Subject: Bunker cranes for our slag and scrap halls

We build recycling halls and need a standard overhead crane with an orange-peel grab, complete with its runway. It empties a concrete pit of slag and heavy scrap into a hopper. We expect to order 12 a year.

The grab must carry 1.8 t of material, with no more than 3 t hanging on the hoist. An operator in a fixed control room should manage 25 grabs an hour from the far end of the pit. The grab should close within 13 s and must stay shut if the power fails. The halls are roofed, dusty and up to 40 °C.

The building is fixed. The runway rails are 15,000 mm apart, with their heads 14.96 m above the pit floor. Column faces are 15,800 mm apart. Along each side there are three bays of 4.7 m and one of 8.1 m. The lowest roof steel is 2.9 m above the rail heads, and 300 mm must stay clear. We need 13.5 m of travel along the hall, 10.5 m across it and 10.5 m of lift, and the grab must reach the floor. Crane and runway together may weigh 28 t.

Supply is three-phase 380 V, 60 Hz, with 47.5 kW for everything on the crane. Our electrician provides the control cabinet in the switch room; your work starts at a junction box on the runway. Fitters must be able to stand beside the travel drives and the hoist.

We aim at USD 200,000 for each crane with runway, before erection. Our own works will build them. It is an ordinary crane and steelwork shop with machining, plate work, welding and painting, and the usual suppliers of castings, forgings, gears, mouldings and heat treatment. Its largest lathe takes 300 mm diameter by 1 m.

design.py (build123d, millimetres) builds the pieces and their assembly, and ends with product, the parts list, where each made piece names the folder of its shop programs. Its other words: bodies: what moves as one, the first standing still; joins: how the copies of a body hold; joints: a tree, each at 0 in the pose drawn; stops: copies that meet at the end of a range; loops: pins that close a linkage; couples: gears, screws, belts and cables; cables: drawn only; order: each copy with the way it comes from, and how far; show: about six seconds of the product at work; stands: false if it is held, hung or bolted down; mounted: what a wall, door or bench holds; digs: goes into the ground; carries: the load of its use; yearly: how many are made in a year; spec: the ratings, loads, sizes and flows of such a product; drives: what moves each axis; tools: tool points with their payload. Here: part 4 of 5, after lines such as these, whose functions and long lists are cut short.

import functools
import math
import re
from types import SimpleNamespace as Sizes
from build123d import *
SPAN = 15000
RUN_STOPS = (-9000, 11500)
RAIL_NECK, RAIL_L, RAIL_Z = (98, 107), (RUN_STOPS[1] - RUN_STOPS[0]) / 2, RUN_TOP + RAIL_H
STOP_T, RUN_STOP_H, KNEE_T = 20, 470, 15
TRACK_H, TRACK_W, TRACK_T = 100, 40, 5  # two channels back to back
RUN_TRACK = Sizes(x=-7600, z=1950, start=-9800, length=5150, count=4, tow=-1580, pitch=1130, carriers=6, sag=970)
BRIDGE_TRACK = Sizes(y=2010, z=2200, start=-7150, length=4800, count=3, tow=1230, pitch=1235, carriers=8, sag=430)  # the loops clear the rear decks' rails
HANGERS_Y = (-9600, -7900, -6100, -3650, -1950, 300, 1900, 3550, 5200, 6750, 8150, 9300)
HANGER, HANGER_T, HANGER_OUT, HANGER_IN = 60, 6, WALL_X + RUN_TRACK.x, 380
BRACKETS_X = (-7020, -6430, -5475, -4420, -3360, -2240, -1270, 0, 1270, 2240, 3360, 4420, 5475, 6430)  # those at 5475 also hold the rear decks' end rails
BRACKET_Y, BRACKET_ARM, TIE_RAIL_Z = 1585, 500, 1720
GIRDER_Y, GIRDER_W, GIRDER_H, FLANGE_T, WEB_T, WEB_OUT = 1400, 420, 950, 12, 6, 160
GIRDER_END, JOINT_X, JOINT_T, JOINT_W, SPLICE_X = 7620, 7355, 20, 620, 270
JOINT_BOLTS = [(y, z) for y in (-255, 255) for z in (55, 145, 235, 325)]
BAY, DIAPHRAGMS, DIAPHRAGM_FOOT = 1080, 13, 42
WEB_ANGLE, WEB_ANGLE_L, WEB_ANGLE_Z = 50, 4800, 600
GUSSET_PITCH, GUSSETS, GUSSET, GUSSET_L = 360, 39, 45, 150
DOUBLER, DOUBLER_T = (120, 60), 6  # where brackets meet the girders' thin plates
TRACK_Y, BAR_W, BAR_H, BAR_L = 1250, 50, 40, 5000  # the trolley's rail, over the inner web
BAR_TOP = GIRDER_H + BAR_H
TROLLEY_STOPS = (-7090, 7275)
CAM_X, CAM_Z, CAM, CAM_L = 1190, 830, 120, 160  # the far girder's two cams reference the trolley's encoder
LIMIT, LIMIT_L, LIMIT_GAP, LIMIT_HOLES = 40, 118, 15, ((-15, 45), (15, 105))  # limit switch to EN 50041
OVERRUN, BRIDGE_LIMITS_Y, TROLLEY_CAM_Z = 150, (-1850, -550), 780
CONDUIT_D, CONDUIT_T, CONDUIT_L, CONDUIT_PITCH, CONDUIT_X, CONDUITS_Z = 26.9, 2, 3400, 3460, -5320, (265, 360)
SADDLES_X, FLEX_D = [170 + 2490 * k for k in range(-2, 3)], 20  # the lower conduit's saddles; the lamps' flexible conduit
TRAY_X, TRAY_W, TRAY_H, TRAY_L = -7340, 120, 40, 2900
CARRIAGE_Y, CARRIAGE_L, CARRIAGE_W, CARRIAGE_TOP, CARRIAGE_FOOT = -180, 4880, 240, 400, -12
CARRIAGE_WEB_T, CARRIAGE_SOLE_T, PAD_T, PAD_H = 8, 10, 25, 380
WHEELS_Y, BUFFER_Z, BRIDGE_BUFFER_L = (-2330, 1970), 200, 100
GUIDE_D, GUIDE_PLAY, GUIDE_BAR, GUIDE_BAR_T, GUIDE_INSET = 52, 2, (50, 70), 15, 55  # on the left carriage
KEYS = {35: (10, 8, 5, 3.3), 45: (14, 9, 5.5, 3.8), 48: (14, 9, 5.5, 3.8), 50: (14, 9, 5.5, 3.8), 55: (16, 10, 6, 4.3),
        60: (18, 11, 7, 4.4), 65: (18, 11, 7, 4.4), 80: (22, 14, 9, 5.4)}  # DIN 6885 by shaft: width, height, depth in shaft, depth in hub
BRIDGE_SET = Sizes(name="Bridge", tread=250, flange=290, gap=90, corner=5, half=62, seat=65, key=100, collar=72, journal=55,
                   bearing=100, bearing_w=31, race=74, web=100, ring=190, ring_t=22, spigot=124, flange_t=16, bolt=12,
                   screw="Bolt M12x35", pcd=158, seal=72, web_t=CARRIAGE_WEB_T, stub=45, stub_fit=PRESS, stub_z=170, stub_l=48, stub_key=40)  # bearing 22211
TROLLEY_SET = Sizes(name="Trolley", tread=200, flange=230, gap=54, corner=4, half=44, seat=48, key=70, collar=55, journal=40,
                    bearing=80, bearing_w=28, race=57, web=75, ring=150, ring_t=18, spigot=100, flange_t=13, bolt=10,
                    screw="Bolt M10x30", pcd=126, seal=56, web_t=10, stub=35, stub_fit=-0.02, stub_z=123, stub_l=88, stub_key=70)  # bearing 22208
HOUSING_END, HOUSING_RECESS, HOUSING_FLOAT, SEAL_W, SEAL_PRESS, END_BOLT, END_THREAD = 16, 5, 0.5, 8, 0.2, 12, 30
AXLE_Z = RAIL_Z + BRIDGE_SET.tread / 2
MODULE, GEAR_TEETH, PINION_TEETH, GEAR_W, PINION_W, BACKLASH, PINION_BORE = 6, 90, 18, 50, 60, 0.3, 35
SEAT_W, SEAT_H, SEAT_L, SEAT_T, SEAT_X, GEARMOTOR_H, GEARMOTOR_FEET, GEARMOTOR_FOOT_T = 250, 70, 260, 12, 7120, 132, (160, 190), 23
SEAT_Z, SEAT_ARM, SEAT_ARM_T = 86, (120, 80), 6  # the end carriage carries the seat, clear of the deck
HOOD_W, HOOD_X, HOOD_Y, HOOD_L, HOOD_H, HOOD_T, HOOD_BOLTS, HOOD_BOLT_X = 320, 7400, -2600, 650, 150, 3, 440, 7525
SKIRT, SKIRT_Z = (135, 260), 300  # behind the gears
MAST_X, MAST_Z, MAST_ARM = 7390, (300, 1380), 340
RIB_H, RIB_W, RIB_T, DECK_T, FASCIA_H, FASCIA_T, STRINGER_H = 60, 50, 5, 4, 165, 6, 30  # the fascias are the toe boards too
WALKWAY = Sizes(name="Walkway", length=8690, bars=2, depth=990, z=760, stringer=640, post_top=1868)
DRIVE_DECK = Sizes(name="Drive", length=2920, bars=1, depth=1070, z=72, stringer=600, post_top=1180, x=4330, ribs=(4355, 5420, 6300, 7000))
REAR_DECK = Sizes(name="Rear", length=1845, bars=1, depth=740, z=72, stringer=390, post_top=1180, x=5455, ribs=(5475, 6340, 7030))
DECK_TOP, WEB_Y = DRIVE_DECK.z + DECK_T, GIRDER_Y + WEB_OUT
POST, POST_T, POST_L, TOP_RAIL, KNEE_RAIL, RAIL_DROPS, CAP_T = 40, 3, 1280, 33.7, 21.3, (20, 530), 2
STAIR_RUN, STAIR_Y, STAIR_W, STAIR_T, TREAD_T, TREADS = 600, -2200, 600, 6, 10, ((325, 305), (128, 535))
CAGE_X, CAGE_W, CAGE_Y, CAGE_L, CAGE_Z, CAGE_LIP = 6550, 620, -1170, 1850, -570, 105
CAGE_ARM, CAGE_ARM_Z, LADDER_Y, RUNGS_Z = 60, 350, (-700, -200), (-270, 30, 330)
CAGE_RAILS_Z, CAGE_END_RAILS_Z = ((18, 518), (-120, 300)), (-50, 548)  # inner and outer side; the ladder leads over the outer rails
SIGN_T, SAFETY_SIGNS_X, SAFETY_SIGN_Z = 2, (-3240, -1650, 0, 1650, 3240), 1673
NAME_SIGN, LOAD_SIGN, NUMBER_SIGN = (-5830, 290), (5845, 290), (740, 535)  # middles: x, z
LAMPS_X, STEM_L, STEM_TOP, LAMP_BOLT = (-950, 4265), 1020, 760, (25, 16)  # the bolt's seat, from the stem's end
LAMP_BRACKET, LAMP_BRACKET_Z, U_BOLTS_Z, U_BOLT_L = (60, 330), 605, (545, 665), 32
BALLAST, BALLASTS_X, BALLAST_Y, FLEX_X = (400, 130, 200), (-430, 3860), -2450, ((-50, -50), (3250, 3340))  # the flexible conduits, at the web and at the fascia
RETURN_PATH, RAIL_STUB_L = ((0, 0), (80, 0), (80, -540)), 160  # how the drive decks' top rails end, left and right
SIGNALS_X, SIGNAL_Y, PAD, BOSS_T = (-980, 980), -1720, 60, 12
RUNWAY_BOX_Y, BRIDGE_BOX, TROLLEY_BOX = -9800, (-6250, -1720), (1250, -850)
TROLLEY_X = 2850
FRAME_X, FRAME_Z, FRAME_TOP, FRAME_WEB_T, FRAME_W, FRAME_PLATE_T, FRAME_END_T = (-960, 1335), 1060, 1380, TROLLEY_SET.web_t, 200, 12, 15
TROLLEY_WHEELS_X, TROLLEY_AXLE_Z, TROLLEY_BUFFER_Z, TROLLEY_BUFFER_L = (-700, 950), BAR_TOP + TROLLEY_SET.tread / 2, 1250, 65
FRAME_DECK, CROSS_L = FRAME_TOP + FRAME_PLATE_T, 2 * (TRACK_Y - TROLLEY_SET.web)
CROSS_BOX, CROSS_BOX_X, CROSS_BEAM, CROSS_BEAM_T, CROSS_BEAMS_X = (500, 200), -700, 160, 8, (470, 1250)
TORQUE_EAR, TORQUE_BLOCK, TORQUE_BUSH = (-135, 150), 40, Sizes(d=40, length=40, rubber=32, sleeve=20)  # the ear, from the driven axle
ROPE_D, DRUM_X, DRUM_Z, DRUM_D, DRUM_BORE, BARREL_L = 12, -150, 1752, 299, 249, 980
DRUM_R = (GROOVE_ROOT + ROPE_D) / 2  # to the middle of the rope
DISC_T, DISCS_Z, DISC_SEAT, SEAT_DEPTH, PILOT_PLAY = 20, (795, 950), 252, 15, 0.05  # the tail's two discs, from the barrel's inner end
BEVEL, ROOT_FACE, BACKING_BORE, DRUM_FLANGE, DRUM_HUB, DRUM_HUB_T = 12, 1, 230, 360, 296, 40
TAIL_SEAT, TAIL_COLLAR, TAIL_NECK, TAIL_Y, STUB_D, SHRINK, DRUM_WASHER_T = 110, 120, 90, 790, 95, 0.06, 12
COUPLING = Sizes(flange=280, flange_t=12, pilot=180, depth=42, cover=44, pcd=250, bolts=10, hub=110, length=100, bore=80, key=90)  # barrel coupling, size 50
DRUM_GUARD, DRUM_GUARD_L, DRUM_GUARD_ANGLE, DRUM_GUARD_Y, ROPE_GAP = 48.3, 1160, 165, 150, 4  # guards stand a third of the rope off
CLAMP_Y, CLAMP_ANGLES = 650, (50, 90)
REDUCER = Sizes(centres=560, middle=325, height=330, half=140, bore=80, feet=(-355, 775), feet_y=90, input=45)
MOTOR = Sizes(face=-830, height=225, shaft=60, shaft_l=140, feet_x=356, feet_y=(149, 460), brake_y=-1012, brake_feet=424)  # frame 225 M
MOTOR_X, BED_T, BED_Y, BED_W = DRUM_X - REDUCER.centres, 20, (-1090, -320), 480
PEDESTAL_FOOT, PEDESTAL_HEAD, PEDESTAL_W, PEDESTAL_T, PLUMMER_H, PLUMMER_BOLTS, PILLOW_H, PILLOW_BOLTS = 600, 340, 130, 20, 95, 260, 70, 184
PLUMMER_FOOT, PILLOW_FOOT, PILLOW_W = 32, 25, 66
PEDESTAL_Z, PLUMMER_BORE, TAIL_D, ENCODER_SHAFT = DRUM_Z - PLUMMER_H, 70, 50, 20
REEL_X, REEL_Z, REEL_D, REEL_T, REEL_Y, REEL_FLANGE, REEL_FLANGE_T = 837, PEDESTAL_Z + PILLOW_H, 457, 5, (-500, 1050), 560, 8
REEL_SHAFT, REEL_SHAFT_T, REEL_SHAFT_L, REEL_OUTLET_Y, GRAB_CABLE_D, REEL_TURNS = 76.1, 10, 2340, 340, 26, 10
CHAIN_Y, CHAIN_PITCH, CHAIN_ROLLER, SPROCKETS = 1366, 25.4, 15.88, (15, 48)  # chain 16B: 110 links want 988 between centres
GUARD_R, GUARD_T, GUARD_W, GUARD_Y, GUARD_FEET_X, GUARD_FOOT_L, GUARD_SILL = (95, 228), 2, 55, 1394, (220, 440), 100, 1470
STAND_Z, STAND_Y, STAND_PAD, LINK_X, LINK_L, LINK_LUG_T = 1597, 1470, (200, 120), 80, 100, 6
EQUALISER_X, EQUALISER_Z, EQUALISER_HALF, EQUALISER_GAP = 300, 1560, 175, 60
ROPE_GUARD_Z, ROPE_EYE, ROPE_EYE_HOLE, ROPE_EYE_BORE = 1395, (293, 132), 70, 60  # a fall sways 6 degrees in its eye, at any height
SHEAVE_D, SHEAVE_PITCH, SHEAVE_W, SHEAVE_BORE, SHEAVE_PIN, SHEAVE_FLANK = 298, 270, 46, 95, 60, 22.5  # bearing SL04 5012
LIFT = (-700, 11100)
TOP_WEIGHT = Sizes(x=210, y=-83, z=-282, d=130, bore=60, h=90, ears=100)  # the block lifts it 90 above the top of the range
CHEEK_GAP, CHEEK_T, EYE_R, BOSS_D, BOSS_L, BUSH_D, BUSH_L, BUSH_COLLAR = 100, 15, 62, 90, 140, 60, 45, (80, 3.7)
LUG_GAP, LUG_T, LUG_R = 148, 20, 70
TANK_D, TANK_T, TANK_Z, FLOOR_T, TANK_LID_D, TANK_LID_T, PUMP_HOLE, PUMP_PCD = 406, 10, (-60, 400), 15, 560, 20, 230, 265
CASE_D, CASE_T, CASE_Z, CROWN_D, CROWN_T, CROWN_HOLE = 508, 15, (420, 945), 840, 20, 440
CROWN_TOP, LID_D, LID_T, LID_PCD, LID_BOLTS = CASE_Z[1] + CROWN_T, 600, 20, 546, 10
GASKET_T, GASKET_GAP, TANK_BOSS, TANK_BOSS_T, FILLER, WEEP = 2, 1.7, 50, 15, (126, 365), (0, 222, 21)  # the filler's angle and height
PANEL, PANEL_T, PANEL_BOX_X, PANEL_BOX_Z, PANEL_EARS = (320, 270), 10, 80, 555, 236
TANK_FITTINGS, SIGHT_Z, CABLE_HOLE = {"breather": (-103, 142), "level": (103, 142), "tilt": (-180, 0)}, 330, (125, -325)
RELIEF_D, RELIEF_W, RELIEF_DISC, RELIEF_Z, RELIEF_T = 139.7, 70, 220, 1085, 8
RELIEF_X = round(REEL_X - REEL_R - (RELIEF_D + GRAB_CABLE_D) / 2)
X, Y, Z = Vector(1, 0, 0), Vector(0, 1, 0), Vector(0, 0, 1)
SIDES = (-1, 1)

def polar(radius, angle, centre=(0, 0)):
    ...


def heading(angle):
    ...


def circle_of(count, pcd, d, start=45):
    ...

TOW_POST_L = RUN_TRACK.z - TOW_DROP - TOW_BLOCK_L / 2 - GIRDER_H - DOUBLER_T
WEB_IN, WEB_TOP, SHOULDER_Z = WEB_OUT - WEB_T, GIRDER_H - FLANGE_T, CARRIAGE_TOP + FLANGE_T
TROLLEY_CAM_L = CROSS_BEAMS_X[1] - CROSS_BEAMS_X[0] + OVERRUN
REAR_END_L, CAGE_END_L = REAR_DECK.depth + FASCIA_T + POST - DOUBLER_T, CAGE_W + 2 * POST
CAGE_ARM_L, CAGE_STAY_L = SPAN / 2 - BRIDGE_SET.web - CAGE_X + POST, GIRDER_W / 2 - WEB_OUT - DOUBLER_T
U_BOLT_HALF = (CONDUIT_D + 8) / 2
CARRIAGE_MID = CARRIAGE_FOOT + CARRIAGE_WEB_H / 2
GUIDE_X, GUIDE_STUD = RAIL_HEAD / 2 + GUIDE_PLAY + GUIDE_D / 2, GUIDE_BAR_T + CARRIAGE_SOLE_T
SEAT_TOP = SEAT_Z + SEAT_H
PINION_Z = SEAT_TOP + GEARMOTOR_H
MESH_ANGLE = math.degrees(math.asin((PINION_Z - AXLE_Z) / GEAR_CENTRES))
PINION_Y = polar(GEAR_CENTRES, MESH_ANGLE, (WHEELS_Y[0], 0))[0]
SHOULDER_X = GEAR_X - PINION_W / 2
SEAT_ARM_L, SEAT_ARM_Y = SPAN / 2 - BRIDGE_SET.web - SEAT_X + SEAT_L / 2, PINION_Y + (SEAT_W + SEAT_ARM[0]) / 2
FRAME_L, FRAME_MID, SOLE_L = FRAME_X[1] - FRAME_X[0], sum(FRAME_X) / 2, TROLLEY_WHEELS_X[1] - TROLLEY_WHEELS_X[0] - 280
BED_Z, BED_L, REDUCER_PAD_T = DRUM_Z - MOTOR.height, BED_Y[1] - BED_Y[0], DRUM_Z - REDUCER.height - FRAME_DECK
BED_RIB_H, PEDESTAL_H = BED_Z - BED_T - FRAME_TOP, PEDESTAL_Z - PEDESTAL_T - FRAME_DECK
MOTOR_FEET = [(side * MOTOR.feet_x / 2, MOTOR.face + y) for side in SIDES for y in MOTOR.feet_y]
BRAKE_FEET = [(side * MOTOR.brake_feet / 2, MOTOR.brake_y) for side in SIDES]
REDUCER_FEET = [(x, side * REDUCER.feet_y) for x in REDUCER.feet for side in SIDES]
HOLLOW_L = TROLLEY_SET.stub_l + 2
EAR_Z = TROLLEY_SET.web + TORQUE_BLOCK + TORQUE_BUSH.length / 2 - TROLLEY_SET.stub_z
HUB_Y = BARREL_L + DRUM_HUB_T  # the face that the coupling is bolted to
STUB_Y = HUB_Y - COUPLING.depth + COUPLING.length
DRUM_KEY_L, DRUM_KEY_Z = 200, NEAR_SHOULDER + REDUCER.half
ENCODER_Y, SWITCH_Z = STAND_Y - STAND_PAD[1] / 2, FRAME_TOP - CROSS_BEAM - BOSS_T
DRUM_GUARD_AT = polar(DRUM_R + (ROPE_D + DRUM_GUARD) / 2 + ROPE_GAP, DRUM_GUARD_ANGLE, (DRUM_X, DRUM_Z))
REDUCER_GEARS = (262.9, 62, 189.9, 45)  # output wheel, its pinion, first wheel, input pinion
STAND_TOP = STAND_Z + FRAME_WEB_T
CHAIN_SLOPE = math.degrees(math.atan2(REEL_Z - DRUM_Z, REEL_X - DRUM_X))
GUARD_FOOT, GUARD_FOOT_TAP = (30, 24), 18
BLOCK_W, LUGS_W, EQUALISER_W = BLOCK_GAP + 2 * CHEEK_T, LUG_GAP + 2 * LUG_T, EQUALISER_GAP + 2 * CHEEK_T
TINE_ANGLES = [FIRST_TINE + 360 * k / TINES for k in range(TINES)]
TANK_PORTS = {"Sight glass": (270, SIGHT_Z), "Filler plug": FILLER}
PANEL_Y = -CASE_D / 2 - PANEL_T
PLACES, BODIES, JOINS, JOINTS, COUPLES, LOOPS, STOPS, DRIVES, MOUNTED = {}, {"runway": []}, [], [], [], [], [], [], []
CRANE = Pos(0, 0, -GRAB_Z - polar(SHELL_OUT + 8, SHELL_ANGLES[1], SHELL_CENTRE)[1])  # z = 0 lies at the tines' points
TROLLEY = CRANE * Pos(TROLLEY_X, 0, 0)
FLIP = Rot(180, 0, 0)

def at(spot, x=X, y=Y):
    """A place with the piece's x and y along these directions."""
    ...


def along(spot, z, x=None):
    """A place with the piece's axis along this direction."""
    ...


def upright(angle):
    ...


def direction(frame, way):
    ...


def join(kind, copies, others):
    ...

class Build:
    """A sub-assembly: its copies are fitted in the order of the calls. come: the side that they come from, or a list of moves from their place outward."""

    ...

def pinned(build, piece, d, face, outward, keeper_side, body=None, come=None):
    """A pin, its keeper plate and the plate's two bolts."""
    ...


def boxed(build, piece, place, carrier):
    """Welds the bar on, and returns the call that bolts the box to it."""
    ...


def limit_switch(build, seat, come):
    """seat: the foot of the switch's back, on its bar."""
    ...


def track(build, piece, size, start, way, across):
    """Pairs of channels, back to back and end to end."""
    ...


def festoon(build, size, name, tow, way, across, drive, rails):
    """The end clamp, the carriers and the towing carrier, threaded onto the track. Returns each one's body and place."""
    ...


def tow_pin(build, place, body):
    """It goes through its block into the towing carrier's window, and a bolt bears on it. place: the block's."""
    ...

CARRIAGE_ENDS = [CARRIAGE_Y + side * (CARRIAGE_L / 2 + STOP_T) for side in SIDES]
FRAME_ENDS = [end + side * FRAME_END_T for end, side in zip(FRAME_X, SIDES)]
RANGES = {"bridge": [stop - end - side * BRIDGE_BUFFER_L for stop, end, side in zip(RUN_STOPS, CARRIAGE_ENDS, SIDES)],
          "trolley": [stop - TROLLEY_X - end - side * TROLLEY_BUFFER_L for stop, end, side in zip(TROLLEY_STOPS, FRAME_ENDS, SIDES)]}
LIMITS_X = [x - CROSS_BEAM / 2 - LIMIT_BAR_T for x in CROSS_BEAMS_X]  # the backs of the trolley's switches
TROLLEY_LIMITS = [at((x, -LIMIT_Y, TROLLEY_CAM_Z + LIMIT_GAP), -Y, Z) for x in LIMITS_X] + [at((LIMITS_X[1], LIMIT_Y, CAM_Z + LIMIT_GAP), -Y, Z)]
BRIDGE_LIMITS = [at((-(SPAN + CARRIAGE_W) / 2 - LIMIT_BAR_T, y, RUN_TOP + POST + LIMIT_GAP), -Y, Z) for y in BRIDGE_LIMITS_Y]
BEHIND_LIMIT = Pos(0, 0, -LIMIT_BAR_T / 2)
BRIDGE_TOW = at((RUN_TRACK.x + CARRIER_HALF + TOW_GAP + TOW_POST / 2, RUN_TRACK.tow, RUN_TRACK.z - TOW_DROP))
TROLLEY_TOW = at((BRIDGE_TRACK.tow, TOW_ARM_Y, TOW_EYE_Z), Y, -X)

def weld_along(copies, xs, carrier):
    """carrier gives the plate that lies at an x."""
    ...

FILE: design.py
def girder(bridge, edge):
    build, y = bridge.part("near girder" if edge < 0 else "far girder"), edge * GIRDER_Y
    top = build.put("Top flange", at((0, y, GIRDER_H - FLANGE_T / 2)))
    bays, angles = [(k - DIAPHRAGMS // 2) * BAY for k in range(DIAPHRAGMS)], [k * (WEB_ANGLE_L + 10) for k in (-1, 0, 1)]
    diaphragms = build.row("Diaphragm", [at((x, y, 0), Y, Z) for x in bays], -Z, weld=[top])
    webs = {}
    for face in SIDES:
        side, spot, way = build.part(f"web {face}"), (0, y + face * (WEB_OUT - WEB_T / 2), 0), -face * edge  # the two webs' seams are staggered
        long = side.put("Girder web", at(spot, X * -way, Z), weld=[top])
        short = side.put("Short girder web", at(spot, X * way, Z), X * way, weld=[top, long])
        webs[face] = lambda x, way=way, plates=(long, short): plates[way * x > SPLICE_X]
        weld_along(diaphragms, bays, webs[face])
        weld_along(side.row("Web angle", [at((x, y + face * WEB_IN, WEB_ANGLE_Z), Y * -face, Z) for x in angles], Y * -face), angles, webs[face])
        build.take(side, Y * face)
    bottom = build.put("Bottom flange", at((0, y, FLANGE_T / 2)), -Z, weld=[web(side * JOINT_X) for web in webs.values() for side in SIDES])
    for side in SIDES:
        both = [web(side * JOINT_X) for web in webs.values()]
        seat = build.put("Girder seat", at((side * (JOINT_X + GIRDER_END) / 2, y, CARRIAGE_TOP + FLANGE_T / 2)), -Z, weld=both)
        build.put("Joint plate", at((side * (JOINT_X + JOINT_T / 2), y, CARRIAGE_TOP / 2), Y, Z), X * side, weld=[*both, bottom, seat])
        build.put("Girder cap", at((side * (GIRDER_END - WEB_T / 2), y, (WEB_TOP + SHOULDER_Z) / 2), Y, Z), X * side, weld=[top, seat])
    spots = [(k - GUSSETS // 2) * GUSSET_PITCH - GUSSET / 2 for k in range(GUSSETS)]
    weld_along(build.row("Flange gusset", [at((x, y - edge * WEB_OUT, WEB_TOP - GUSSET_L / 2), X, Y * -edge) for x in spots], Y * -edge), spots, webs[-edge])
    rails = [build.put("Trolley rail", at((k * BAR_L, edge * TRACK_Y, GIRDER_H + BAR_H / 2), Y, Z), weld=[top]) for k in (-1, 0, 1)]
    stops = []
    for x, way, rail in zip(TROLLEY_STOPS, SIDES, rails[::2]):
        stops.append(build.put("Trolley stop", at((x + way * STOP_T / 2, edge * TRACK_Y, GIRDER_H), Y, Z), weld=[top]))
        build.put("Trolley stop knee", at((x + way * STOP_T, edge * TRACK_Y, BAR_TOP), X * way, Z), weld=[stops[-1], rail])
    return Sizes(build=build, edge=edge, top=lambda x: top, outer=webs[edge], inner=webs[-edge], rails=rails, stops=stops)


def padded(build, piece, places, spots, out, carrier):
    """Brackets, each welded to a doubler on the carrier."""
    pads = build.row("Doubler", [along(Vector(spot) + out * (DOUBLER_T / 2), out, X) for spot in spots], out)
    weld_along(pads, [Vector(spot).X for spot in spots], carrier)
    brackets = build.row(piece, places, out)
    JOINS.extend([bracket, pad, "weld"] for bracket, pad in zip(brackets, pads))
    return brackets


def cap(build, kind, rail, end, outward):
    build.put(f"{kind.capitalize()} rail cap", along(Vector(end) + outward * (CAP_T / 2), outward), outward * 10, weld=[rail])


def rail_end(build, rail, end, way):
    """A drive deck's top rail turns down at the left hood, and runs on to the mast at the right. Returns the piece, its end and its way there."""
    if way.X < 0:
        return build.put("Top rail return", at(end, way, Z), way, weld=[rail]), end + way * RETURN_PATH[-1][0] + Z * RETURN_PATH[-1][1], -Z
    return build.put("Top rail stub", along(end + way * (RAIL_STUB_L / 2), way), way, weld=[rail]), end + way * RAIL_STUB_L, way


def platform(beam, deck, middle, ribs_x, posts_x):
    """Ribs on the girder's outer web, with stringer, deck, fascia, posts and rails."""
    build, edge, out, front = beam.build, beam.edge, Y * beam.edge, WEB_Y + deck.depth
    places = [at((x + edge * RIB_W / 2, edge * (WEB_Y + (deck.depth + DOUBLER_T) / 2), deck.z), -Z, X * -edge) for x in ribs_x]
    ribs = padded(build, f"{deck.name} rib", places, [(x, edge * WEB_Y, deck.z - RIB_H / 2) for x in ribs_x], out, beam.outer)
    bars = [middle + (k - (deck.bars - 1) / 2) * deck.length / deck.bars for k in range(deck.bars)]
    beside = lambda copies, xs, bar: [c for c, x in zip(copies, xs) if min(bars, key=lambda b: abs(b - x)) == bar]
    for bar in bars:
        build.put(f"{deck.name} stringer", at((bar, edge * (WEB_Y + deck.stringer), deck.z - STRINGER_H / 2), Y, Z), [Z * 60, out * 1200], weld=beside(ribs, ribs_x, bar))
    floor = build.put(f"{deck.name} deck", at((middle, edge * (WEB_Y + deck.depth / 2), deck.z + DECK_T / 2)), out, weld=[beam.outer(middle), *ribs])
    fascias = [build.put(f"{deck.name} fascia", at((bar, edge * (front + FASCIA_T / 2), deck.z - RIB_H + FASCIA_H / 2), Y, Z), out, weld=[floor]) for bar in bars]
    posts = build.row("Post", [at((x, edge * (front + FASCIA_T + POST / 2), deck.post_top - POST_L / 2)) for x in posts_x], out)
    for bar, strip in zip(bars, fascias):
        join("weld", [strip], beside(posts, posts_x, bar))
    for kind, d, drop in (("knee", KNEE_RAIL, RAIL_DROPS[1]), ("top", TOP_RAIL, RAIL_DROPS[0])):
        y, z = edge * (front + FASCIA_T - d / 2), deck.post_top - drop
        rails = [build.put(f"{deck.name} {kind} rail", at((bar, y, z), Y, Z), weld=beside(posts, posts_x, bar)) for bar in bars]
        for side, rail in zip(SIDES, (rails[0], rails[-1])):
            end, way = Vector(middle + side * deck.length / 2, y, z), X * side
            if deck is DRIVE_DECK and kind == "top" and side * middle > 0:
                rail, end, way = rail_end(build, rail, end, way)
            if deck is not REAR_DECK or side * middle > 0:  # an end rail closes the rear deck's other end
                cap(build, kind, rail, end, way)
    return Sizes(floor=floor, ribs=ribs, fascias=fascias, posts=posts, rails=rails, face=front + FASCIA_T)


def end_platform(beam, deck, side):
    low = platform(beam, deck, side * (deck.x + deck.length / 2), [side * x for x in (*deck.ribs, deck.x + deck.length - RIB_W / 2)], [side * x for x in deck.ribs])
    middle = (side * (deck.ribs[0] - (RIB_W + FASCIA_T) / 2), beam.edge * (WEB_Y + (deck.depth + DOUBLER_T) / 2), deck.z - RIB_H + FASCIA_H / 2)
    beam.build.put(f"{deck.name} end board", at(middle, Y, Z), X * -side, weld=low.ribs[:1])
    return low


def near_fittings(beam):
    build, mouths = beam.build, []
    for z in CONDUITS_Z:
        middles = [Vector(CONDUIT_X + k * CONDUIT_PITCH, -WEB_Y - CONDUIT_D / 2, z) for k in range(4)]
        pipes = build.row("Conduit", [at(middle, Y, Z) for middle in middles], -Y)
        weld_along(pipes, [middle.X for middle in middles], beam.outer)
        mouths += [(pipe, middle + X * (side * CONDUIT_L / 2), X * side) for pipe, middle in zip(pipes, middles) for side in SIDES]
    weld_along(build.row("Conduit saddle", [at((x, -WEB_Y, CONDUITS_Z[0]), Z, -Y) for x in SADDLES_X], -Y), SADDLES_X, beam.outer)
    # Slowing the trolley from full speed takes 0.4 m, with the controller's delay.
    ends = [TROLLEY_X + leading - LIMIT / 2 + end - way * TROLLEY_CAM_L / 2 for end, way, leading in zip(RANGES["trolley"], SIDES, LIMITS_X)]
    weld_along(build.row("Trolley cam", [at((x, WEB_OUT - GIRDER_Y, TROLLEY_CAM_Z), Y, -Z) for x in ends], Y), ends, beam.inner)
    build.put("Number sign", at((NUMBER_SIGN[0], -WEB_Y - SIGN_T / 2, NUMBER_SIGN[1]), X, Z), -Y, weld=[beam.outer(NUMBER_SIGN[0])])
    stays = [side * x for side in SIDES for x in CAGE_POSTS_X]
    beam.stays = padded(build, "Cage stay", [at((x, CAGE_Y - POST / 2 - CAGE_STAY_L / 2, CAGE_ARM_Z), X, Z) for x in stays],
                        [(x, WEB_OUT - GIRDER_Y, CAGE_ARM_Z) for x in stays], Y, beam.inner)
    bays = [k * BAY for k in range(-4, 5)]
    walk = platform(beam, WALKWAY, 0, bays, bays)
    build.row("Mounting pad", [at((x, SIGNAL_Y, WALKWAY.z - BOSS_T / 2)) for x in SIGNALS_X], -Z, weld=[walk.floor])
    decks = {side: end_platform(beam, DRIVE_DECK, side) for side in SIDES}
    for side, low in decks.items():
        end = side * WALKWAY.length / 2
        strings = build.row("Stair string", [at((end, STAIR_Y + face * (STAIR_W + STAIR_T) / 2, 0), X * side, Z) for face in SIDES], weld=[low.floor, walk.ribs[0 if side < 0 else -1]])
        build.row("Stair tread", [at((end + side * run, STAIR_Y, z)) for run, z in TREADS], weld=strings)
        build.put("Stair hoop", at((side * (bays[-1] + POST / 2), -walk.face - POST / 2, 0), X * side, Z), weld=[walk.posts[0 if side < 0 else -1]])
        piece, (x, z) = ("Name sign", NAME_SIGN) if side < 0 else ("Load sign", LOAD_SIGN)
        build.put(piece, at((x, -low.face - POST - SIGN_T / 2, z), X, Z), -Y, weld=low.posts[1:3])
    for x in SAFETY_SIGNS_X:
        carrier, proud = (walk.posts[bays.index(x)], POST) if x in bays else (walk.rails[x > 0], 0)
        build.put("Safety sign", at((x, -walk.face - proud - SIGN_T / 2, SAFETY_SIGN_Z), X, Z), -Y, weld=[carrier])
    for x, strip in zip(LAMPS_X, walk.fascias):
        build.put("Lamp bracket", at((x, -walk.face - FASCIA_T / 2, LAMP_BRACKET_Z), X, Z), -Y, weld=[strip])
        stem = build.put("Lamp stem", at((x, STEM_Y, STEM_TOP - STEM_L / 2)), -Y)
        build.row("Stem clamp", [along((x, STEM_Y, z), -Y, X) for z in U_BOLTS_Z], -Y, clamp=[stem])
        build.bolts("Nut M8", [(x + side * U_BOLT_HALF, -walk.face, z) for side in SIDES for z in U_BOLTS_Z], Y * 30, Y)
        build.put("Stem grommet", at((x, STEM_Y, STEM_TOP)), Z * 30, press=[stem])
    for pipe, mouth, out in mouths:
        build.put("Conduit bush", along(mouth, out), out * 20, press=[pipe])
    for x in BALLASTS_X:
        boxed(build, "Ballast", at((x, BALLAST_Y, WALKWAY.z + DECK_T)), walk.floor)(build)
    foot = Vector(BRIDGE_TOW.position.X, RUN_TRACK.tow, GIRDER_H)
    posts = padded(build, "Tow post", [at(foot + Z * (DOUBLER_T + TOW_POST_L / 2))], [foot], Z, beam.top)
    build.put("Tow block", BRIDGE_TOW, weld=posts)
    beam.fit_box = boxed(build, "Junction box", at((*BRIDGE_BOX, DECK_TOP)), decks[-1].floor)


def far_fittings(beam):
    build, top = beam.build, BRIDGE_TRACK.z + TRACK_H
    posts = padded(build, "Bracket post", [at((x, BRACKET_Y, (GIRDER_H + DOUBLER_T + top) / 2)) for x in BRACKETS_X],
                   [(x, BRACKET_Y - 5, GIRDER_H) for x in BRACKETS_X], Z, beam.top)
    for side in SIDES:
        x = side * (REAR_DECK.ribs[0] - POST / 2 - KNEE_RAIL / 2)
        high, low = [Vector(x, WEB_Y, REAR_DECK.post_top - drop) for drop in RAIL_DROPS]
        high = high + Z * ((TOP_RAIL - KNEE_RAIL) / 2)  # above the girder, so a bracket's post holds it
        places = [at(root + Y * (DOUBLER_T + REAR_END_L / 2), X, Z) for root in (low, high)]
        ends = [*padded(build, "Rear end rail", places[:1], [low], Y, beam.outer),
                build.put("Rear end rail", places[1], Y, weld=[posts[BRACKETS_X.index(side * REAR_DECK.ribs[0])]])]
        join("weld", ends, end_platform(beam, REAR_DECK, side).posts[:1])
        for rail, root in zip(ends, (low, high)):
            cap(build, "knee", rail, root + Y * (DOUBLER_T + REAR_END_L), Y)
        cap(build, "knee", ends[1], high + Y * DOUBLER_T, -Y)
    cams = [side * CAM_X for side in SIDES]
    weld_along(build.row("Limit cam", [at((x, GIRDER_Y - WEB_OUT, CAM_Z), -Y, -Z) for x in cams], -Y), cams, beam.inner)
    length = WALKWAY.length / WALKWAY.bars
    for k in (-1, 0, 1):
        middle = Vector(k * length, BRACKET_Y + POST / 2 + KNEE_RAIL / 2, TIE_RAIL_Z)
        tie = build.put("Walkway knee rail", at(middle, Y, Z), Y, weld=[post for post, x in zip(posts, BRACKETS_X) if abs(x - middle.X) < length / 2])
        if k:
            cap(build, "knee", tie, middle + X * (k * length / 2), X * k)
    arms = build.row("Bracket arm", [at((x, BRACKET_Y + (BRACKET_ARM - POST) / 2, top + POST / 2), X, Z) for x in BRACKETS_X])
    rail = build.part("track")
    beam.track = track(rail, "Bridge track", BRIDGE_TRACK, (BRIDGE_TRACK.start, BRIDGE_TRACK.y, BRIDGE_TRACK.z), X, Y)
    build.take(rail, Y)
    for arm, post, x in zip(arms, posts, BRACKETS_X):
        join("weld", [arm], [post, *beam.track[(x - BRIDGE_TRACK.start) // BRIDGE_TRACK.length]])


def keyed(build, piece, frame, d, z, shaft, body=None):
    place = frame * Location(Plane(origin=(d / 2 - KEYS[d][2], 0, z), x_dir=Z, z_dir=X))
    return build.put(piece, place, Vector(direction(frame, X * 30)), body, press=[shaft])


def wheel_set(build, s, body, centre, inboard, level, clock, driven, room, floats=False):
    """Wheel, axle, bearings and housings, between two webs. level: the way that the bolt pattern looks; clock: the way of the keys."""
    turning = along(centre, inboard, clock)
    wheel_copy = build.put("Floating wheel" if floats else f"{s.name} wheel", turning, -Z, body)
    spindle = build.part(f"axle of {body}", body)
    shaft = spindle.put(f"{s.name} {'drive' if driven else 'idle'} axle", turning, press=[wheel_copy])
    keyed(spindle, f"{s.name} wheel key", turning, s.seat, 0, shaft)
    build.take(spindle, -inboard)
    build.put(f"{s.name} spacer", turning * Pos(0, 0, s.half), inboard * room, body)
    for way, is_open in ((-inboard, False), (inboard, driven)):
        seat = along(Vector(centre) + way * s.web, way, level)
        inner, _ = build.unit(way * room, (f"{s.name} inner race", seat, body), (f"{s.name} outer race", seat))
        join("press", [inner], [shaft])
        case = build.put(f"{s.name} {'open' if is_open else 'blind'} housing", seat, way * room)
        build.bolts(s.screw, [(seat * Pos(x, y, s.ring_t + s.flange_t)).position for x, y, _ in circle_of(4, s.pcd, 0)], way * room, way)
        if is_open:
            build.put(f"{s.name} lip seal", seat * Pos(0, 0, s.bearing_w + HOUSING_END - SEAL_W), way * room, press=[case])
    if driven:
        keyed(build, f"{s.name} drive key", turning, s.stub, s.stub_z + s.stub_l / 2, shaft, body)
    build.joint(body, "hinge", build.body, centre, inboard)
    return wheel_copy, turning, shaft


def end_carriage(bridge, side, beam):
    build, x, inboard, s = bridge.part("left carriage" if side < 0 else "right carriage"), side * SPAN / 2, X * -side, BRIDGE_SET
    web_at = lambda way: at(Vector(x, CARRIAGE_Y, CARRIAGE_MID) + way * (s.web - CARRIAGE_WEB_T / 2), Y, Z)
    inner = build.put("Carriage web", web_at(inboard))
    spots = [edge * GIRDER_Y + face * (WEB_OUT - WEB_T / 2) for edge in SIDES for face in SIDES] + [SEAT_ARM_Y + face * (SEAT_ARM[0] - SEAT_ARM_T) / 2 for face in SIDES]
    diaphragms = build.row("Carriage diaphragm", [at((x, y, CARRIAGE_MID), X, Z) for y in spots], -inboard, weld=[inner])
    outer = build.put("Carriage web", web_at(-inboard), -inboard, weld=diaphragms)
    for web, way in ((inner, inboard), (outer, -inboard)):
        build.row("Bridge bearing ring", [along(Vector(x, y, AXLE_Z) + way * s.web, way, Y) for y in WHEELS_Y], way, weld=[web])
    build.row("Joint pad", [at(Vector(x, edge * GIRDER_Y, PAD_H / 2) + inboard * (s.web + PAD_T / 2), Y, Z) for edge in SIDES], inboard, weld=[inner])
    arm = build.put("Cage arm", at(Vector(x, CAGE_Y + CAGE_L + CAGE_ARM / 2, CAGE_ARM_Z) + inboard * (s.web + CAGE_ARM_L / 2), Y, Z), inboard, weld=[inner])
    seat_arm = build.put("Seat arm", at(Vector(x, SEAT_ARM_Y, SEAT_Z + SEAT_ARM[1] / 2) + inboard * (s.web + SEAT_ARM_L / 2), Y, Z), inboard, weld=[inner])
    top = build.put("Carriage top", at((x, CARRIAGE_Y, CARRIAGE_TOP - FLANGE_T / 2), Y, -X), weld=[inner, outer])
    sole = build.put("Carriage sole", at((x, CARRIAGE_Y, CARRIAGE_FOOT - CARRIAGE_SOLE_T / 2), Y, -X), -Z, weld=[inner, outer])
    guides = [Vector(x + way * GUIDE_X, CARRIAGE_Y + end * (CARRIAGE_L / 2 - GUIDE_INSET), CARRIAGE_FOOT - CARRIAGE_SOLE_T - GUIDE_BAR_T)
              for end in SIDES for way in SIDES if side < 0]
    for spot in guides:
        build.put("Guide bar", at(spot + Z * (GUIDE_BAR_T / 2)), -Z, weld=[sole])
    front, _ = (build.put("Carriage end", at((x, y - way * STOP_T / 2, 0), X, Z), Y * way, weld=[inner, outer, top]) for y, way in zip(CARRIAGE_ENDS, SIDES))
    if side < 0:
        build.row("Limit bar", [seat * BEHIND_LIMIT for seat in BRIDGE_LIMITS], -X, weld=[top, sole])
    else:
        mast = build.put("Mast", at((MAST_X, MAST_Y, sum(MAST_Z) / 2)), -Y, weld=[front])
        jib = build.put("Mast arm", at((MAST_X + (MAST_ARM - POST) / 2, MAST_Y, MAST_Z[1] + POST / 2), Y, Z), weld=[mast])
        build.put("Mounting pad", at((SENSOR_X, MAST_Y, MAST_Z[1] - BOSS_T / 2)), -Z, weld=[jib])
    build.put("Hood support", at((side * (HOOD_X + HOOD_W / 2), HOOD_Y + HOOD_L / 2, CARRIAGE_TOP + HOOD_H / 2), Z, inboard), weld=[top])
    for y, way, stop, end in zip(CARRIAGE_ENDS, SIDES, beam.stops, RANGES["bridge"]):
        STOPS.append({"joint": "bridge", "at": end, "between": [build.put("Bridge buffer", along((x, y, BUFFER_Z), Y * way), Y * way), stop]})
    if side < 0:
        for seat in BRIDGE_LIMITS:
            limit_switch(build, seat, -X)
        build.bolts("Guide roller", guides, -Z)
    else:
        build.put("Distance sensor", along((SENSOR_X, MAST_Y, MAST_Z[1] - BOSS_T), -Z, X), -Z)
    name, mesh = "left" if side < 0 else "right", Vector(0, *polar(1, MESH_ANGLE))
    for y, driven in zip(WHEELS_Y, (True, False)):
        body = f"{name} {'drive' if driven else 'idle'} wheel"
        wheel_copy, turning, shaft = wheel_set(build, s, body, (x, y, AXLE_Z), inboard, Y, mesh if driven else Z, driven, 400)
        COUPLES.append({"follows": body, "drive": "bridge", "between": [wheel_copy, beam.rails[y > sum(RUN_STOPS) / 2]], "friction": True})
        if driven:
            gear = build.put("Wheel gear", turning * Pos(0, 0, s.stub_z + GEAR_W / 2), inboard, body, press=[shaft])
            build.put("Gear washer", turning * Pos(0, 0, s.stub_z + GEAR_W + 4), inboard, body)
            build.locked(END_BOLT, 35, turning * Pos(0, 0, s.stub_z + GEAR_W + 8), inboard, body)
    bridge.take(build, -inboard)
    for level in sorted({z for _, z in JOINT_BOLTS}, reverse=True):  # from the top down, so that each row can come in from below
        bridge.bolts("Bolt M20x40", [(side * JOINT_X, edge * GIRDER_Y + y, z) for edge in SIDES for y, z in JOINT_BOLTS if z == level], inboard * 41, inboard)
    return Sizes(arm=arm, seat_arm=seat_arm, gear=gear, name=name)


MAST_Y, SENSOR_X = CARRIAGE_ENDS[0] - POST / 2, MAST_X + MAST_ARM - PAD
CAGE_POSTS_X = (CAGE_X - POST / 2, CAGE_X + CAGE_W + POST / 2)
STEM_Y = -WEB_Y - WALKWAY.depth - 2 * FASCIA_T - CONDUIT_D / 2


def cage(bridge, side, stays, arm):
    build, out, middle, far = bridge.part(f"cage {side}"), X * side, CAGE_Y + CAGE_L / 2, CAGE_Y + CAGE_L - POST / 2
    floor = build.put("Cage floor", at((side * CAGE_X, middle, CAGE_Z + CAGE_LIP), -Z, out))
    across = side * (CAGE_X + CAGE_W / 2)
    build.row("Cage toe bar", [at((across, middle + end * (CAGE_L - FASCIA_T) / 2, CAGE_Z + DECK_T + CAGE_LIP / 2), Y, Z) for end in SIDES], weld=[floor])
    inner, outer = (build.row("Post", [at((side * x, y, CAGE_Z - 150 + POST_L / 2)) for y in (CAGE_Y, *LADDER_Y, far)], out * way, weld=[floor])
                    for x, way in zip(CAGE_POSTS_X, SIDES))
    build.row("Rung", [at((side * CAGE_POSTS_X[1], sum(LADDER_Y) / 2, z), X, Z) for z in RUNGS_Z], out, weld=outer[1:3])
    low, high = CAGE_END_RAILS_Z  # the girder closes the near end above its low rail
    for y, z, k in ((CAGE_Y + (POST + KNEE_RAIL) / 2, low, 0), (far - (POST + KNEE_RAIL) / 2, low, -1), (far - (POST + KNEE_RAIL) / 2, high, -1)):
        build.put("Cage end rail", at((across, y, z), Y, Z), weld=[inner[k], outer[k]])
    for posts, x, levels in zip((inner, outer), CAGE_POSTS_X, CAGE_RAILS_Z):
        for kind, d, z in zip(("knee", "top"), (KNEE_RAIL, TOP_RAIL), levels):
            centre = Vector(side * (x + (POST + d) / 2), (CAGE_Y + far) / 2, z)
            rail = build.put(f"Rear {kind} rail", at(centre, out, Z), out * 60, weld=posts)
            for end in SIDES:
                cap(build, kind, rail, centre + Y * (end * REAR_DECK.length / 2), Y * end)
    bridge.take(build, -Z)
    for posts, stay in zip((inner, outer), stays):
        join("weld", posts[:1], [stay])
        join("weld", posts[-1:], [arm])


def bridge_drive(bridge, side, carriage):
    """The seat is set to the mesh and then welded to the carriage's arm, so one weldment carries both gears."""
    bridge.put("Drive seat", at((side * SEAT_X, PINION_Y, SEAT_TOP), Y, -Z), weld=[carriage.seat_arm])
    build, inboard, body = bridge.part(f"{carriage.name} drive"), X * -side, f"{carriage.name} pinion"
    shoulder = Vector(side * SHOULDER_X, PINION_Y, PINION_Z)
    turning = along(shoulder, inboard, Vector(0, *polar(1, MESH_ANGLE + 180 / PINION_TEETH)))
    by = build.unit(Z, ("Bridge gearmotor", along(shoulder, inboard, Z.cross(inboard))), ("Bridge motor shaft", turning, body))
    pinion = build.put("Pinion", turning * Pos(0, 0, -PINION_W / 2), -inboard, body)
    build.put("End washer", turning * Pos(0, 0, -PINION_W - 3), -inboard, body)
    build.locked(12, 25, turning * Pos(0, 0, -PINION_W - 6) * FLIP, -inboard, body)
    bridge.take(build, [inboard * 80, Z * 1500])
    bridge.bolts("Bolt M12x35", [(side * SEAT_X + x * GEARMOTOR_FEET[0] / 2, PINION_Y + y * GEARMOTOR_FEET[1] / 2, SEAT_TOP + GEARMOTOR_FOOT_T) for x in SIDES for y in SIDES], Z)
    bridge.joint(body, "hinge", "bridge", shoulder, inboard)
    COUPLES.append({"follows": body, "drive": f"{carriage.name} drive wheel", "ratio": -GEAR_TEETH / PINION_TEETH, "between": [pinion, carriage.gear]})
    hood, top = bridge.part(f"{carriage.name} hood"), CARRIAGE_TOP + HOOD_H + HOOD_T
    cover = hood.put("Gear hood", at((side * HOOD_X, HOOD_Y, CARRIAGE_TOP), Z, Y))
    hood.put("Hood side", at((side * (HOOD_X - HOOD_W / 2 + HOOD_T / 2), HOOD_Y + 2 * HOOD_T, 0), Y, Z), -Z, weld=[cover])
    hood.put("Hood skirt", at((side * (HOOD_X + (SKIRT[0] - HOOD_W) / 2), HOOD_Y + HOOD_L + HOOD_T / 2, SKIRT_Z), X, Z), Y, weld=[cover])
    bridge.take(hood, Z)
    bridge.bolts("Bolt M8x12", [(side * HOOD_BOLT_X, HOOD_Y + (HOOD_L + y * HOOD_BOLTS) / 2, top) for y in SIDES], Z)
    return by


def build_bridge(site, beams):
    bridge = Build("bridge", "bridge", CRANE)
    bridge.joint("bridge", "slide", "runway", (SPAN / 2, 0, RAIL_Z), Y, range=RANGES["bridge"], lifts_off=True)  # its weight presses the wheels onto the rails
    near, far = (girder(bridge, edge) for edge in SIDES)
    near_fittings(near)
    far_fittings(far)
    bridge.take(near.build, Z)
    bridge.take(far.build, Z)
    bridge.put("Cable tray", at((TRAY_X, 0, BAR_TOP), X, Z), weld=[near.rails[0], far.rails[0]])
    carriages = {side: end_carriage(bridge, side, beams[side]) for side in SIDES}
    for side, stays in zip(SIDES, (near.stays[:2], near.stays[2:])):
        cage(bridge, side, stays, carriages[side].arm)
    motors = [bridge_drive(bridge, side, carriages[side]) for side in SIDES]
    DRIVES.append({"joint": "bridge", "by": motors[0], "rated": 4800, "peak": 9600, "speed": 833, "brake": True})
    near.fit_box(bridge)
    for piece, x in zip(("Horn", "Beacon"), SIGNALS_X):
        bridge.put(piece, along((x, SIGNAL_Y, WALKWAY.z - BOSS_T), -Z), -Z)
    bridge.row("Floodlight", [at((x, STEM_Y, STEM_TOP - STEM_L)) for x in LAMPS_X], -Z)
    bridge.bolts("Bolt M8x16", [(x + LAMP_BOLT[0], STEM_Y, STEM_TOP - STEM_L + LAMP_BOLT[1]) for x in LAMPS_X], X * 100, X)
    saddles = festoon(bridge, BRIDGE_TRACK, "trolley", (TROLLEY_X + BRIDGE_TRACK.tow, BRIDGE_TRACK.y, BRIDGE_TRACK.z), X, Y, "trolley", far.track[0])
    site.take(bridge, Z)
    return near, far, saddles


def runway_festoon(site):
    build, size = site.part("festoon"), RUN_TRACK
    pairs = track(build, "Runway track", size, (size.x, size.start, size.z), Y, X)
    hangers = build.row("Track hanger", [at((size.x + (HANGER_IN - HANGER_OUT) / 2, y, size.z + TRACK_H), Y, Z) for y in HANGERS_Y])
    knees = build.row("Hanger knee", [at((size.x + HANGER_IN, y - HANGER_T / 2, size.z + TRACK_H + HANGER / 2), X, Z) for y in HANGERS_Y], X)
    for hanger, knee, y in zip(hangers, knees, HANGERS_Y):
        join("weld", [hanger], [knee, *pairs[int((y - size.start) // size.length)]])
    MOUNTED.extend(hangers)
    saddles = festoon(build, size, "bridge", (size.x, size.tow, size.z), Y, X, "bridge", pairs[0])
    site.take(build, Z)
    tow_pin(site, BRIDGE_TOW, "bridge")
    return saddles


def side_beam(trolley, edge):
    build, y, s = trolley.part(f"side beam {edge}"), edge * TRACK_Y, TROLLEY_SET
    top = build.put("Frame top", at((FRAME_MID, y, FRAME_TOP + FRAME_PLATE_T / 2)))
    webs = {face: build.put("Frame web", at((0, y + face * (s.web - FRAME_WEB_T / 2), 0), X, Z), -Z, weld=[top]) for face in SIDES}
    build.put("Frame sole", at((sum(TROLLEY_WHEELS_X) / 2, y, FRAME_Z - FRAME_WEB_T / 2)), -Z, weld=webs.values())
    for x, way in zip(FRAME_ENDS, SIDES):
        build.put("Frame end", at((x - way * FRAME_END_T / 2, y, 0), Y, Z), X * way, weld=[top, *webs.values()])
    for face, web in webs.items():
        build.row("Trolley bearing ring", [along((x, y + face * s.web, TROLLEY_AXLE_Z), Y * face, X) for x in TROLLEY_WHEELS_X], Y * face, weld=[web])
    build.put("Torque block", at((TROLLEY_WHEELS_X[1] + TORQUE_EAR[0], y - edge * (s.web + TORQUE_BLOCK / 2), TROLLEY_AXLE_Z + TORQUE_EAR[1]), X, Z), Y * -edge,
              weld=[webs[-edge]])
    for x in (REEL_X,) if edge < 0 else (REEL_X, DRUM_X):
        sides = build.row("Pedestal side", [at((x, y + face * (PEDESTAL_W / 2 - 15), FRAME_DECK), X, Z) for face in SIDES], weld=[top])
        build.put("Pedestal top", at((x, y, PEDESTAL_Z - PEDESTAL_T / 2)), weld=sides)
    x = REEL_X if edge < 0 else DRUM_X
    knee = build.put("Stand knee", at((x, 0, 0), Y * edge, Z), Y * edge, weld=[webs[edge]])
    build.put("Stand pad", at((x, edge * STAND_Y, STAND_Z + FRAME_WEB_T / 2), X * -edge, Y * -edge), weld=[knee])
    if edge < 0:
        build.put("Reducer pad", at((DRUM_X, y, FRAME_DECK + REDUCER_PAD_T / 2), -X, Y), weld=[top])
    else:
        build.row("Guard foot", [along((x, GUARD_Y - GUARD_FOOT_L / 2, FRAME_DECK + GUARD_FOOT[1] / 2), Y, X) for x in GUARD_FEET_X], weld=[top])
        arm = build.put("Tow arm", at((BRIDGE_TRACK.tow, 0, 0), Y, Z), weld=[top])
        build.put("Tow block", TROLLEY_TOW, -Z, weld=[arm])
    return build, webs[-edge]


def trolley_frame(trolley):
    near, near_web = side_beam(trolley, -1)
    far, far_web = side_beam(trolley, 1)
    trolley.take(near, Z)
    box = trolley.put("Cross box", at((CROSS_BOX_X, 0, FRAME_TOP - CROSS_BOX[1] / 2), X, Z), Y, weld=[near_web, far_web])
    beams = trolley.row("Cross beam", [at((x, 0, FRAME_TOP - CROSS_BEAM / 2), X, Z) for x in CROSS_BEAMS_X], Y, weld=[near_web, far_web])
    trolley.take(far, Y)
    ribs = trolley.row("Bed rib", [at((MOTOR_X + side * 150, sum(BED_Y) / 2, FRAME_TOP + BED_RIB_H / 2), Y, Z) for side in SIDES], weld=[box])
    trolley.put("Motor bed", at((MOTOR_X, sum(BED_Y) / 2, BED_Z - BED_T / 2)), weld=ribs)
    sides = trolley.row("Equaliser side", [at((0, side * (EQUALISER_HALF + CHEEK_T / 2), 0), X, Z) for side in SIDES], weld=beams[:1])
    guard = trolley.put("Rope guard", at((ROPE_EYE[0], 0, ROPE_GUARD_Z)), weld=sides)
    trolley.row("Equaliser cheek", [at((EQUALISER_X + side * (EQUALISER_GAP + CHEEK_T) / 2, 0, EQUALISER_Z), Y, Z) for side in SIDES], weld=sides)
    trolley.put("Top limit pad", at((CROSS_BEAMS_X[0], TOP_WEIGHT.y, SWITCH_Z + BOSS_T / 2)), -Z, weld=beams[:1])
    arms = trolley.row("Drum guard arm", [at((0, side * DRUM_GUARD_Y, 0), X, Z) for side in SIDES], weld=[box])
    middle = Vector(DRUM_GUARD_AT[0], 0, DRUM_GUARD_AT[1])
    tube = trolley.put("Drum guard", along(middle, Y), weld=arms)
    for out in (-Y, Y):
        trolley.put("Drum guard cap", along(middle + out * ((DRUM_GUARD_L + CAP_T) / 2), out), out * 10, weld=[tube])
    for seat, beam in zip(TROLLEY_LIMITS, (*beams, beams[1])):
        trolley.put("Limit bar", seat * BEHIND_LIMIT, -Z, weld=[beam])
    trolley.row("Rope eye", [at((ROPE_EYE[0], side * ROPE_EYE[1], ROPE_GUARD_Z + DOUBLER_T / 2)) for side in SIDES], [Z * 15, X * -200], press=[guard])
    for seat in TROLLEY_LIMITS:
        limit_switch(trolley, seat, X * -200)
    return boxed(trolley, "Junction box", at((*TROLLEY_BOX, FRAME_TOP), Y, -X), beams[1])


def trolley_wheels(trolley, girders):
    s = TROLLEY_SET
    for beam in girders:
        edge, name = beam.edge, "near" if beam.edge < 0 else "far"
        inboard = Y * -edge
        for x, way, stop, end in zip(FRAME_ENDS, SIDES, beam.stops, RANGES["trolley"]):
            copy = trolley.put("Trolley buffer", along((x, edge * TRACK_Y, TROLLEY_BUFFER_Z), X * way), X * way)
            STOPS.append({"joint": "trolley", "at": end, "between": [copy, stop]})
        for x, driven in zip(TROLLEY_WHEELS_X, (False, True)):
            body = f"{name} {'drive' if driven else 'idle'} wheel"
            wheel_copy, turning, _ = wheel_set(trolley, s, body, (x, edge * TRACK_Y, TROLLEY_AXLE_Z), inboard, X, -Z, driven, 400, floats=edge > 0)
            COUPLES.append({"follows": body, "drive": "trolley", "between": [wheel_copy, beam.rails[1 + round((TROLLEY_X + x) / BAR_L)]], "friction": True})
        seat = along((turning * Pos(0, 0, s.stub_z)).position, inboard, Z.cross(inboard))
        drive, ear = trolley.part(f"{name} drive"), seat * Pos(edge * TORQUE_EAR[0], TORQUE_EAR[1], EAR_Z)
        by = drive.unit(Z, (f"{name.capitalize()} gearmotor", seat), ("Hollow shaft", turning * Pos(0, 0, s.stub_z), body))
        drive.put("Torque bush", ear, inboard * 400, press=by[:1])
        trolley.take(drive, [inboard * 120, Z * -600])
        trolley.put("End washer", turning * Pos(0, 0, s.stub_z + HOLLOW_L + 3), inboard * 400, body)
        trolley.locked(12, 25, turning * Pos(0, 0, s.stub_z + HOLLOW_L + 6), inboard * 400, body)
        trolley.put("Bolt M12x70", ear * Pos(0, 0, TORQUE_BUSH.length / 2), inboard * 400)
    DRIVES.append({"joint": "trolley", "by": by, "rated": 2060, "peak": 4100, "speed": 500, "brake": True})

def sheave(build, body, centre, axis, come):
    """A sheave, pressed onto its bearing."""
    group, seat = build.part(body), along(Vector(centre) - axis * (SHEAVE_W / 2), axis)
    copy = group.put("Sheave", along(centre, axis), body=body)
    _, outer = group.unit(axis, ("Sheave inner race", seat), ("Sheave outer race", seat, body))
    join("press", [outer], [copy])
    build.take(group, come)
    build.joint(body, "hinge", build.body, centre, axis)


def rope_drum(trolley):
    build, axis = trolley.part("rope drum", "drum"), Vector(DRUM_X, 0, DRUM_Z)
    middle, barrels, c = build.put("Drum middle", along(axis, Y, X)), {}, COUPLING
    for hand, piece in zip(SIDES, ("Left hand barrel", "Right hand barrel")):
        out = Y * hand
        barrels[hand] = build.put(piece, along(axis, out, -X), out, weld=[middle, *barrels.values()])
        build.put("Drum flange", along(axis + out * DISCS_Z[1], out, X), out, weld=[barrels[hand]])
    build.put("Drum hub", along(axis - Y * (HUB_Y - DRUM_HUB_T), -Y, X), -Y, weld=[barrels[-1]])
    inner, outer = (along(axis + Y * z, Y, X) for z in DISCS_Z)
    disc = build.put("Drum disc", inner, Y, weld=[barrels[1]])
    tail = build.put("Tail stub", along(axis + Y * TAIL_Y, Y, Z), Y, weld=[disc])
    build.put("Drum disc", outer, Y, weld=[barrels[1], tail])
    drive, shoulder, face = build.part("coupling"), along(axis - Y * STUB_Y, -Y, Z), along(axis - Y * HUB_Y, -Y, X)
    stub = drive.put("Drive stub", shoulder)
    keyed(drive, "Coupling key", shoulder, c.bore, 1 - c.length / 2, stub)
    keyed(drive, "Drum key", shoulder, REDUCER.bore, DRUM_KEY_Z, stub)
    _, hub = drive.unit(Y, ("Coupling housing", face), ("Coupling hub", along(face.position, -Y, Z)))
    join("press", [hub], [stub])
    build.take(drive, -Y)
    for x, y, _ in circle_of(c.bolts, c.pcd, 0, 0):
        build.locked(12, 35, face * Pos(x, y, c.flange_t), -Y)
    for hand in SIDES:
        for angle in CLAMP_ANGLES:
            out = upright(180 - angle)
            seat = axis + Y * (hand * CLAMP_Y) + out * (DRUM_D / 2)
            build.put("Rope clamp", along(seat, out, (Y * -hand).cross(out)), out)
            build.locked(12, 45, along(seat + out * 20, out), out)
    _, sleeve = build.unit(Y, ("Plummer block", at(axis + Y * TRACK_Y, -X, Z), "trolley"), ("Plummer race", along(axis + Y * (TRACK_Y - PEDESTAL_W / 2), Y)))
    join("clamp", [sleeve], [tail])
    small = build.put("Drum sprocket", along(axis + Y * CHAIN_Y, Y), Y, clamp=[tail])
    trolley.take(build, Z)
    trolley.washered(20, 55, [(DRUM_X + side * PLUMMER_BOLTS / 2, TRACK_Y, PEDESTAL_Z + PLUMMER_FOOT) for side in SIDES])
    trolley.joint("drum", "hinge", "trolley", axis, -Y, range=[round(end / LIFT_RATIO) for end in LIFT])
    return Sizes(sprocket=small, tail=tail)


LIFT_RATIO = math.radians(DRUM_R) / 2  # mm of lift a degree: each rope has two falls


def hoist_drive(trolley):
    r, near = REDUCER, Vector(DRUM_X, -TRACK_Y, DRUM_Z)
    case, shaft_at = at(near, -X, Z), lambda x, y: along((DRUM_X - x, y, DRUM_Z), Y, Z)
    trolley.put("Hoist brake", at((MOTOR_X, MOTOR.brake_y, DRUM_Z), -X, Z))
    trolley.bolts("Bolt M16x40", [(MOTOR_X + x, y, BED_Z + 20) for x, y in BRAKE_FEET], [Z * 60, Y * 400], Z)
    _, output, layshaft, shaft = trolley.unit(-Y, ("Reducer", case), ("Reducer output", shaft_at(0, near.Y), "drum"),
                                              ("Reducer layshaft", shaft_at(r.middle, near.Y), "layshaft"), ("Reducer input", shaft_at(r.centres, near.Y), "hoist motor"))
    trolley.bolts("Bolt M20x60", [(case * Pos(x, 35 - r.height, z)).position for x, z in REDUCER_FEET], Z)
    trolley.put("Drum washer", along(near - Y * (r.half + DRUM_WASHER_T / 2), -Y), -Y, "drum")
    trolley.locked(16, 40, along(near - Y * (r.half + DRUM_WASHER_T), -Y), -Y, "drum")
    trolley.put("Brake coupling", shaft_at(r.centres, near.Y + r.half + 20), [Y * 300, Z * 800], "hoist motor")
    by = trolley.unit([Y * 150, Z * 800], ("Hoist motor", at((MOTOR_X, MOTOR.face, DRUM_Z), -X, Z)), ("Hoist motor shaft", shaft_at(r.centres, MOTOR.face), "hoist motor"))
    for side in SIDES:
        trolley.bolts("Bolt M16x45", [(MOTOR_X + x, y, BED_Z + 25) for x, y in MOTOR_FEET if x * side > 0], [Z * 50, X * (side * 60), Z * 600], Z)
    first, second = (round(REDUCER_GEARS[k] / REDUCER_GEARS[k + 1], 3) for k in (0, 2))
    trolley.joint("layshaft", "hinge", "trolley", near - X * r.middle, -Y)
    trolley.joint("hoist motor", "hinge", "trolley", near - X * r.centres, -Y)
    COUPLES.append({"follows": "layshaft", "drive": "drum", "ratio": -first, "between": [layshaft, output], "unit": True})
    COUPLES.append({"follows": "hoist motor", "drive": "layshaft", "ratio": -second, "between": [shaft, layshaft], "unit": True})
    # 245 N m, ratio 18, at 94 %; 65 turns a minute lift 31 m; the shoe brake holds 3.3 times the 3.2 t on the ropes
    DRIVES.append({"joint": "drum", "by": by, "rated": 4100, "peak": 7200, "speed": 390, "brake": True})


def cable_reel(trolley, drum):
    build, axis = trolley.part("cable drum", "reel"), Vector(REEL_X, 0, REEL_Z)
    shaft = build.put("Reel shaft", along(axis, Y, X))
    shell = build.put("Reel barrel", along(axis + Y * (sum(REEL_Y) / 2), Y, X), Y)
    for y, side in zip(REEL_Y, SIDES):
        build.put("Reel flange", along(axis + Y * (y + side * REEL_FLANGE_T / 2), Y, X), Y * side, weld=[shaft, shell])
    journals = {side: build.put("Reel journal", along(axis + Y * (side * REEL_SHAFT_L / 2), Y * side), Y * side, weld=[shaft]) for side in SIDES}
    outlet = along(axis + Y * REEL_OUTLET_Y - X * (REEL_D / 2), -X, Z)
    build.put("Gland boss", outlet * Pos(0, 0, BOSS_T / 2), -X, weld=[shell])
    build.put("Reel gland", outlet * Pos(0, 0, BOSS_T), -X)
    for side in SIDES:
        centre = axis + Y * (side * TRACK_Y)
        _, sleeve = build.unit(Y * side, ("Pillow block", at(centre, -X, Z), "trolley"), ("Pillow race", along(centre - Y * (PILLOW_W / 2), Y)))
        join("clamp", [sleeve], [journals[side]])
    large = build.put("Reel sprocket", along(axis + Y * CHAIN_Y, Y), Y, clamp=[journals[1]])
    trolley.take(build, Z)
    trolley.washered(16, 50, [(REEL_X + x * PILLOW_BOLTS / 2, y * TRACK_Y, PEDESTAL_Z + PILLOW_FOOT) for x in SIDES for y in SIDES])
    chain = trolley.put("Chain", at((DRUM_X, CHAIN_Y, DRUM_Z), upright(CHAIN_SLOPE), upright(CHAIN_SLOPE + 90)), "wound")  # laid on open, and closed by its link
    trolley.joint("reel", "hinge", "trolley", axis, -Y)
    COUPLES.append({"follows": "reel", "drive": "drum", "between": [large, drum.sprocket], "belt": chain})
    for piece, x, z, side, body, carrier in (("Rotary limit", DRUM_X, DRUM_Z, 1, "drum", drum.tail), ("Slip ring", REEL_X, REEL_Z, -1, "reel", journals[-1])):
        seat, foot = along((x, side * ENCODER_Y, z), Y * side, X * -side), Vector(x - side * LINK_X, side * STAND_Y, STAND_TOP)
        trolley.put("Torque link", at(foot))
        _, hub = trolley.unit(Y * side, (piece, seat), (f"{piece} hub", seat, body))
        join("clamp", [hub], [carrier])
        trolley.bolts("Bolt M8x16", [foot + Z * (LINK_L + LINK_LUG_T)], Z)
    guard = trolley.part("chain guard")
    cover = guard.put("Chain guard", at((DRUM_X, GUARD_Y + GUARD_T / 2, DRUM_Z), X, Z))
    guard.put("Chain guard rim", at((REEL_X + GUARD_R[1], GUARD_Y - GUARD_W / 2, GUARD_SILL), Z, -X), -Y, weld=[cover])
    trolley.take(guard, Z)
    trolley.bolts("Bolt M8x16", [(x, GUARD_Y + GUARD_T, FRAME_DECK + GUARD_FOOT[1] / 2) for x in GUARD_FEET_X], Y)


def build_trolley(site, girders):
    trolley = Build("trolley", "trolley", TROLLEY)
    trolley.joint("trolley", "slide", "bridge", (0, TRACK_Y, BAR_TOP), X, range=RANGES["trolley"], lifts_off=True)  # its weight presses the wheels onto the rails
    fit_box = trolley_frame(trolley)
    trolley_wheels(trolley, girders)
    centre = Vector(EQUALISER_X, 0, EQUALISER_Z)
    sheave(trolley, "equaliser", centre, X, Z)
    trolley.row("Sheave shim", [along(centre + X * (side * SHEAVE_W / 2), X * side) for side in SIDES])
    pinned(trolley, "Load pin", SHEAVE_PIN, centre - X * (EQUALISER_W / 2), -X, Z, come=X * -200)
    drum = rope_drum(trolley)
    hoist_drive(trolley)
    cable_reel(trolley, drum)
    fit_box(trolley)
    trolley.put("Top limit", along((CROSS_BEAMS_X[0], TOP_WEIGHT.y, SWITCH_Z), -Z, -X), -Z)
    trolley.bolts("Bolt M8x16", [(CROSS_BEAMS_X[0], TOP_WEIGHT.y + side * TOP_WEIGHT.ears / 2, SWITCH_Z - 5) for side in SIDES], -Z)
    site.take(trolley, Z)
    tow_pin(site, Pos(TROLLEY_X, 0, 0) * TROLLEY_TOW, "trolley")


def grab_body(grab):
    tank = grab.put("Tank shell", at((0, 0, sum(TANK_Z) / 2)))
    grab.row("Tank boss", [along(heading(a) * ((TANK_D + TANK_BOSS_T) / 2) + Z * z, heading(a)) for a, z in TANK_PORTS.values()], -Z, weld=[tank])
    floor = grab.put("Tank floor", at((0, 0, TANK_Z[0] - FLOOR_T / 2)), -Z, weld=[tank])
    lid = grab.put("Tank lid", at((0, 0, TANK_Z[1] + TANK_LID_T / 2)), weld=[tank])
    case = grab.put("Motor case", at((0, 0, 0)), weld=[lid])
    crown = grab.put("Crown plate", at((0, 0, CROWN_TOP - CROWN_T / 2)), weld=[case])
    for angle in TINE_ANGLES:
        out, across = heading(angle), heading(angle + 90)
        grab.row("Pivot lug", [at(across * (side * (LUG_GAP + LUG_T) / 2), out, Z) for side in SIDES], out, weld=[tank, lid])
        grab.row("Cylinder lug", [at(across * (side * (CHEEK_GAP + CHEEK_T) / 2), out, Z) for side in SIDES], out, weld=[case, crown])
    grab.put("Valve panel", at((0, PANEL_Y + PANEL_T / 2, PANEL_BOX_Z), X, Z), -Y, weld=[lid])
    arm = grab.put("Relief arm", at((0, (RELIEF_W + RELIEF_T) / 2, 0), X, Z), weld=[crown])
    drum = grab.put("Relief drum", at((RELIEF_X, 0, RELIEF_Z), X, Z), -Y, weld=[arm])
    grab.put("Relief disc", at((RELIEF_X, -(RELIEF_W + DECK_T) / 2, RELIEF_Z), X, Z), -Y, weld=[drum])
    grab.put("Crown grommet", at((*CABLE_HOLE, CROWN_TOP)), press=[crown])
    return floor
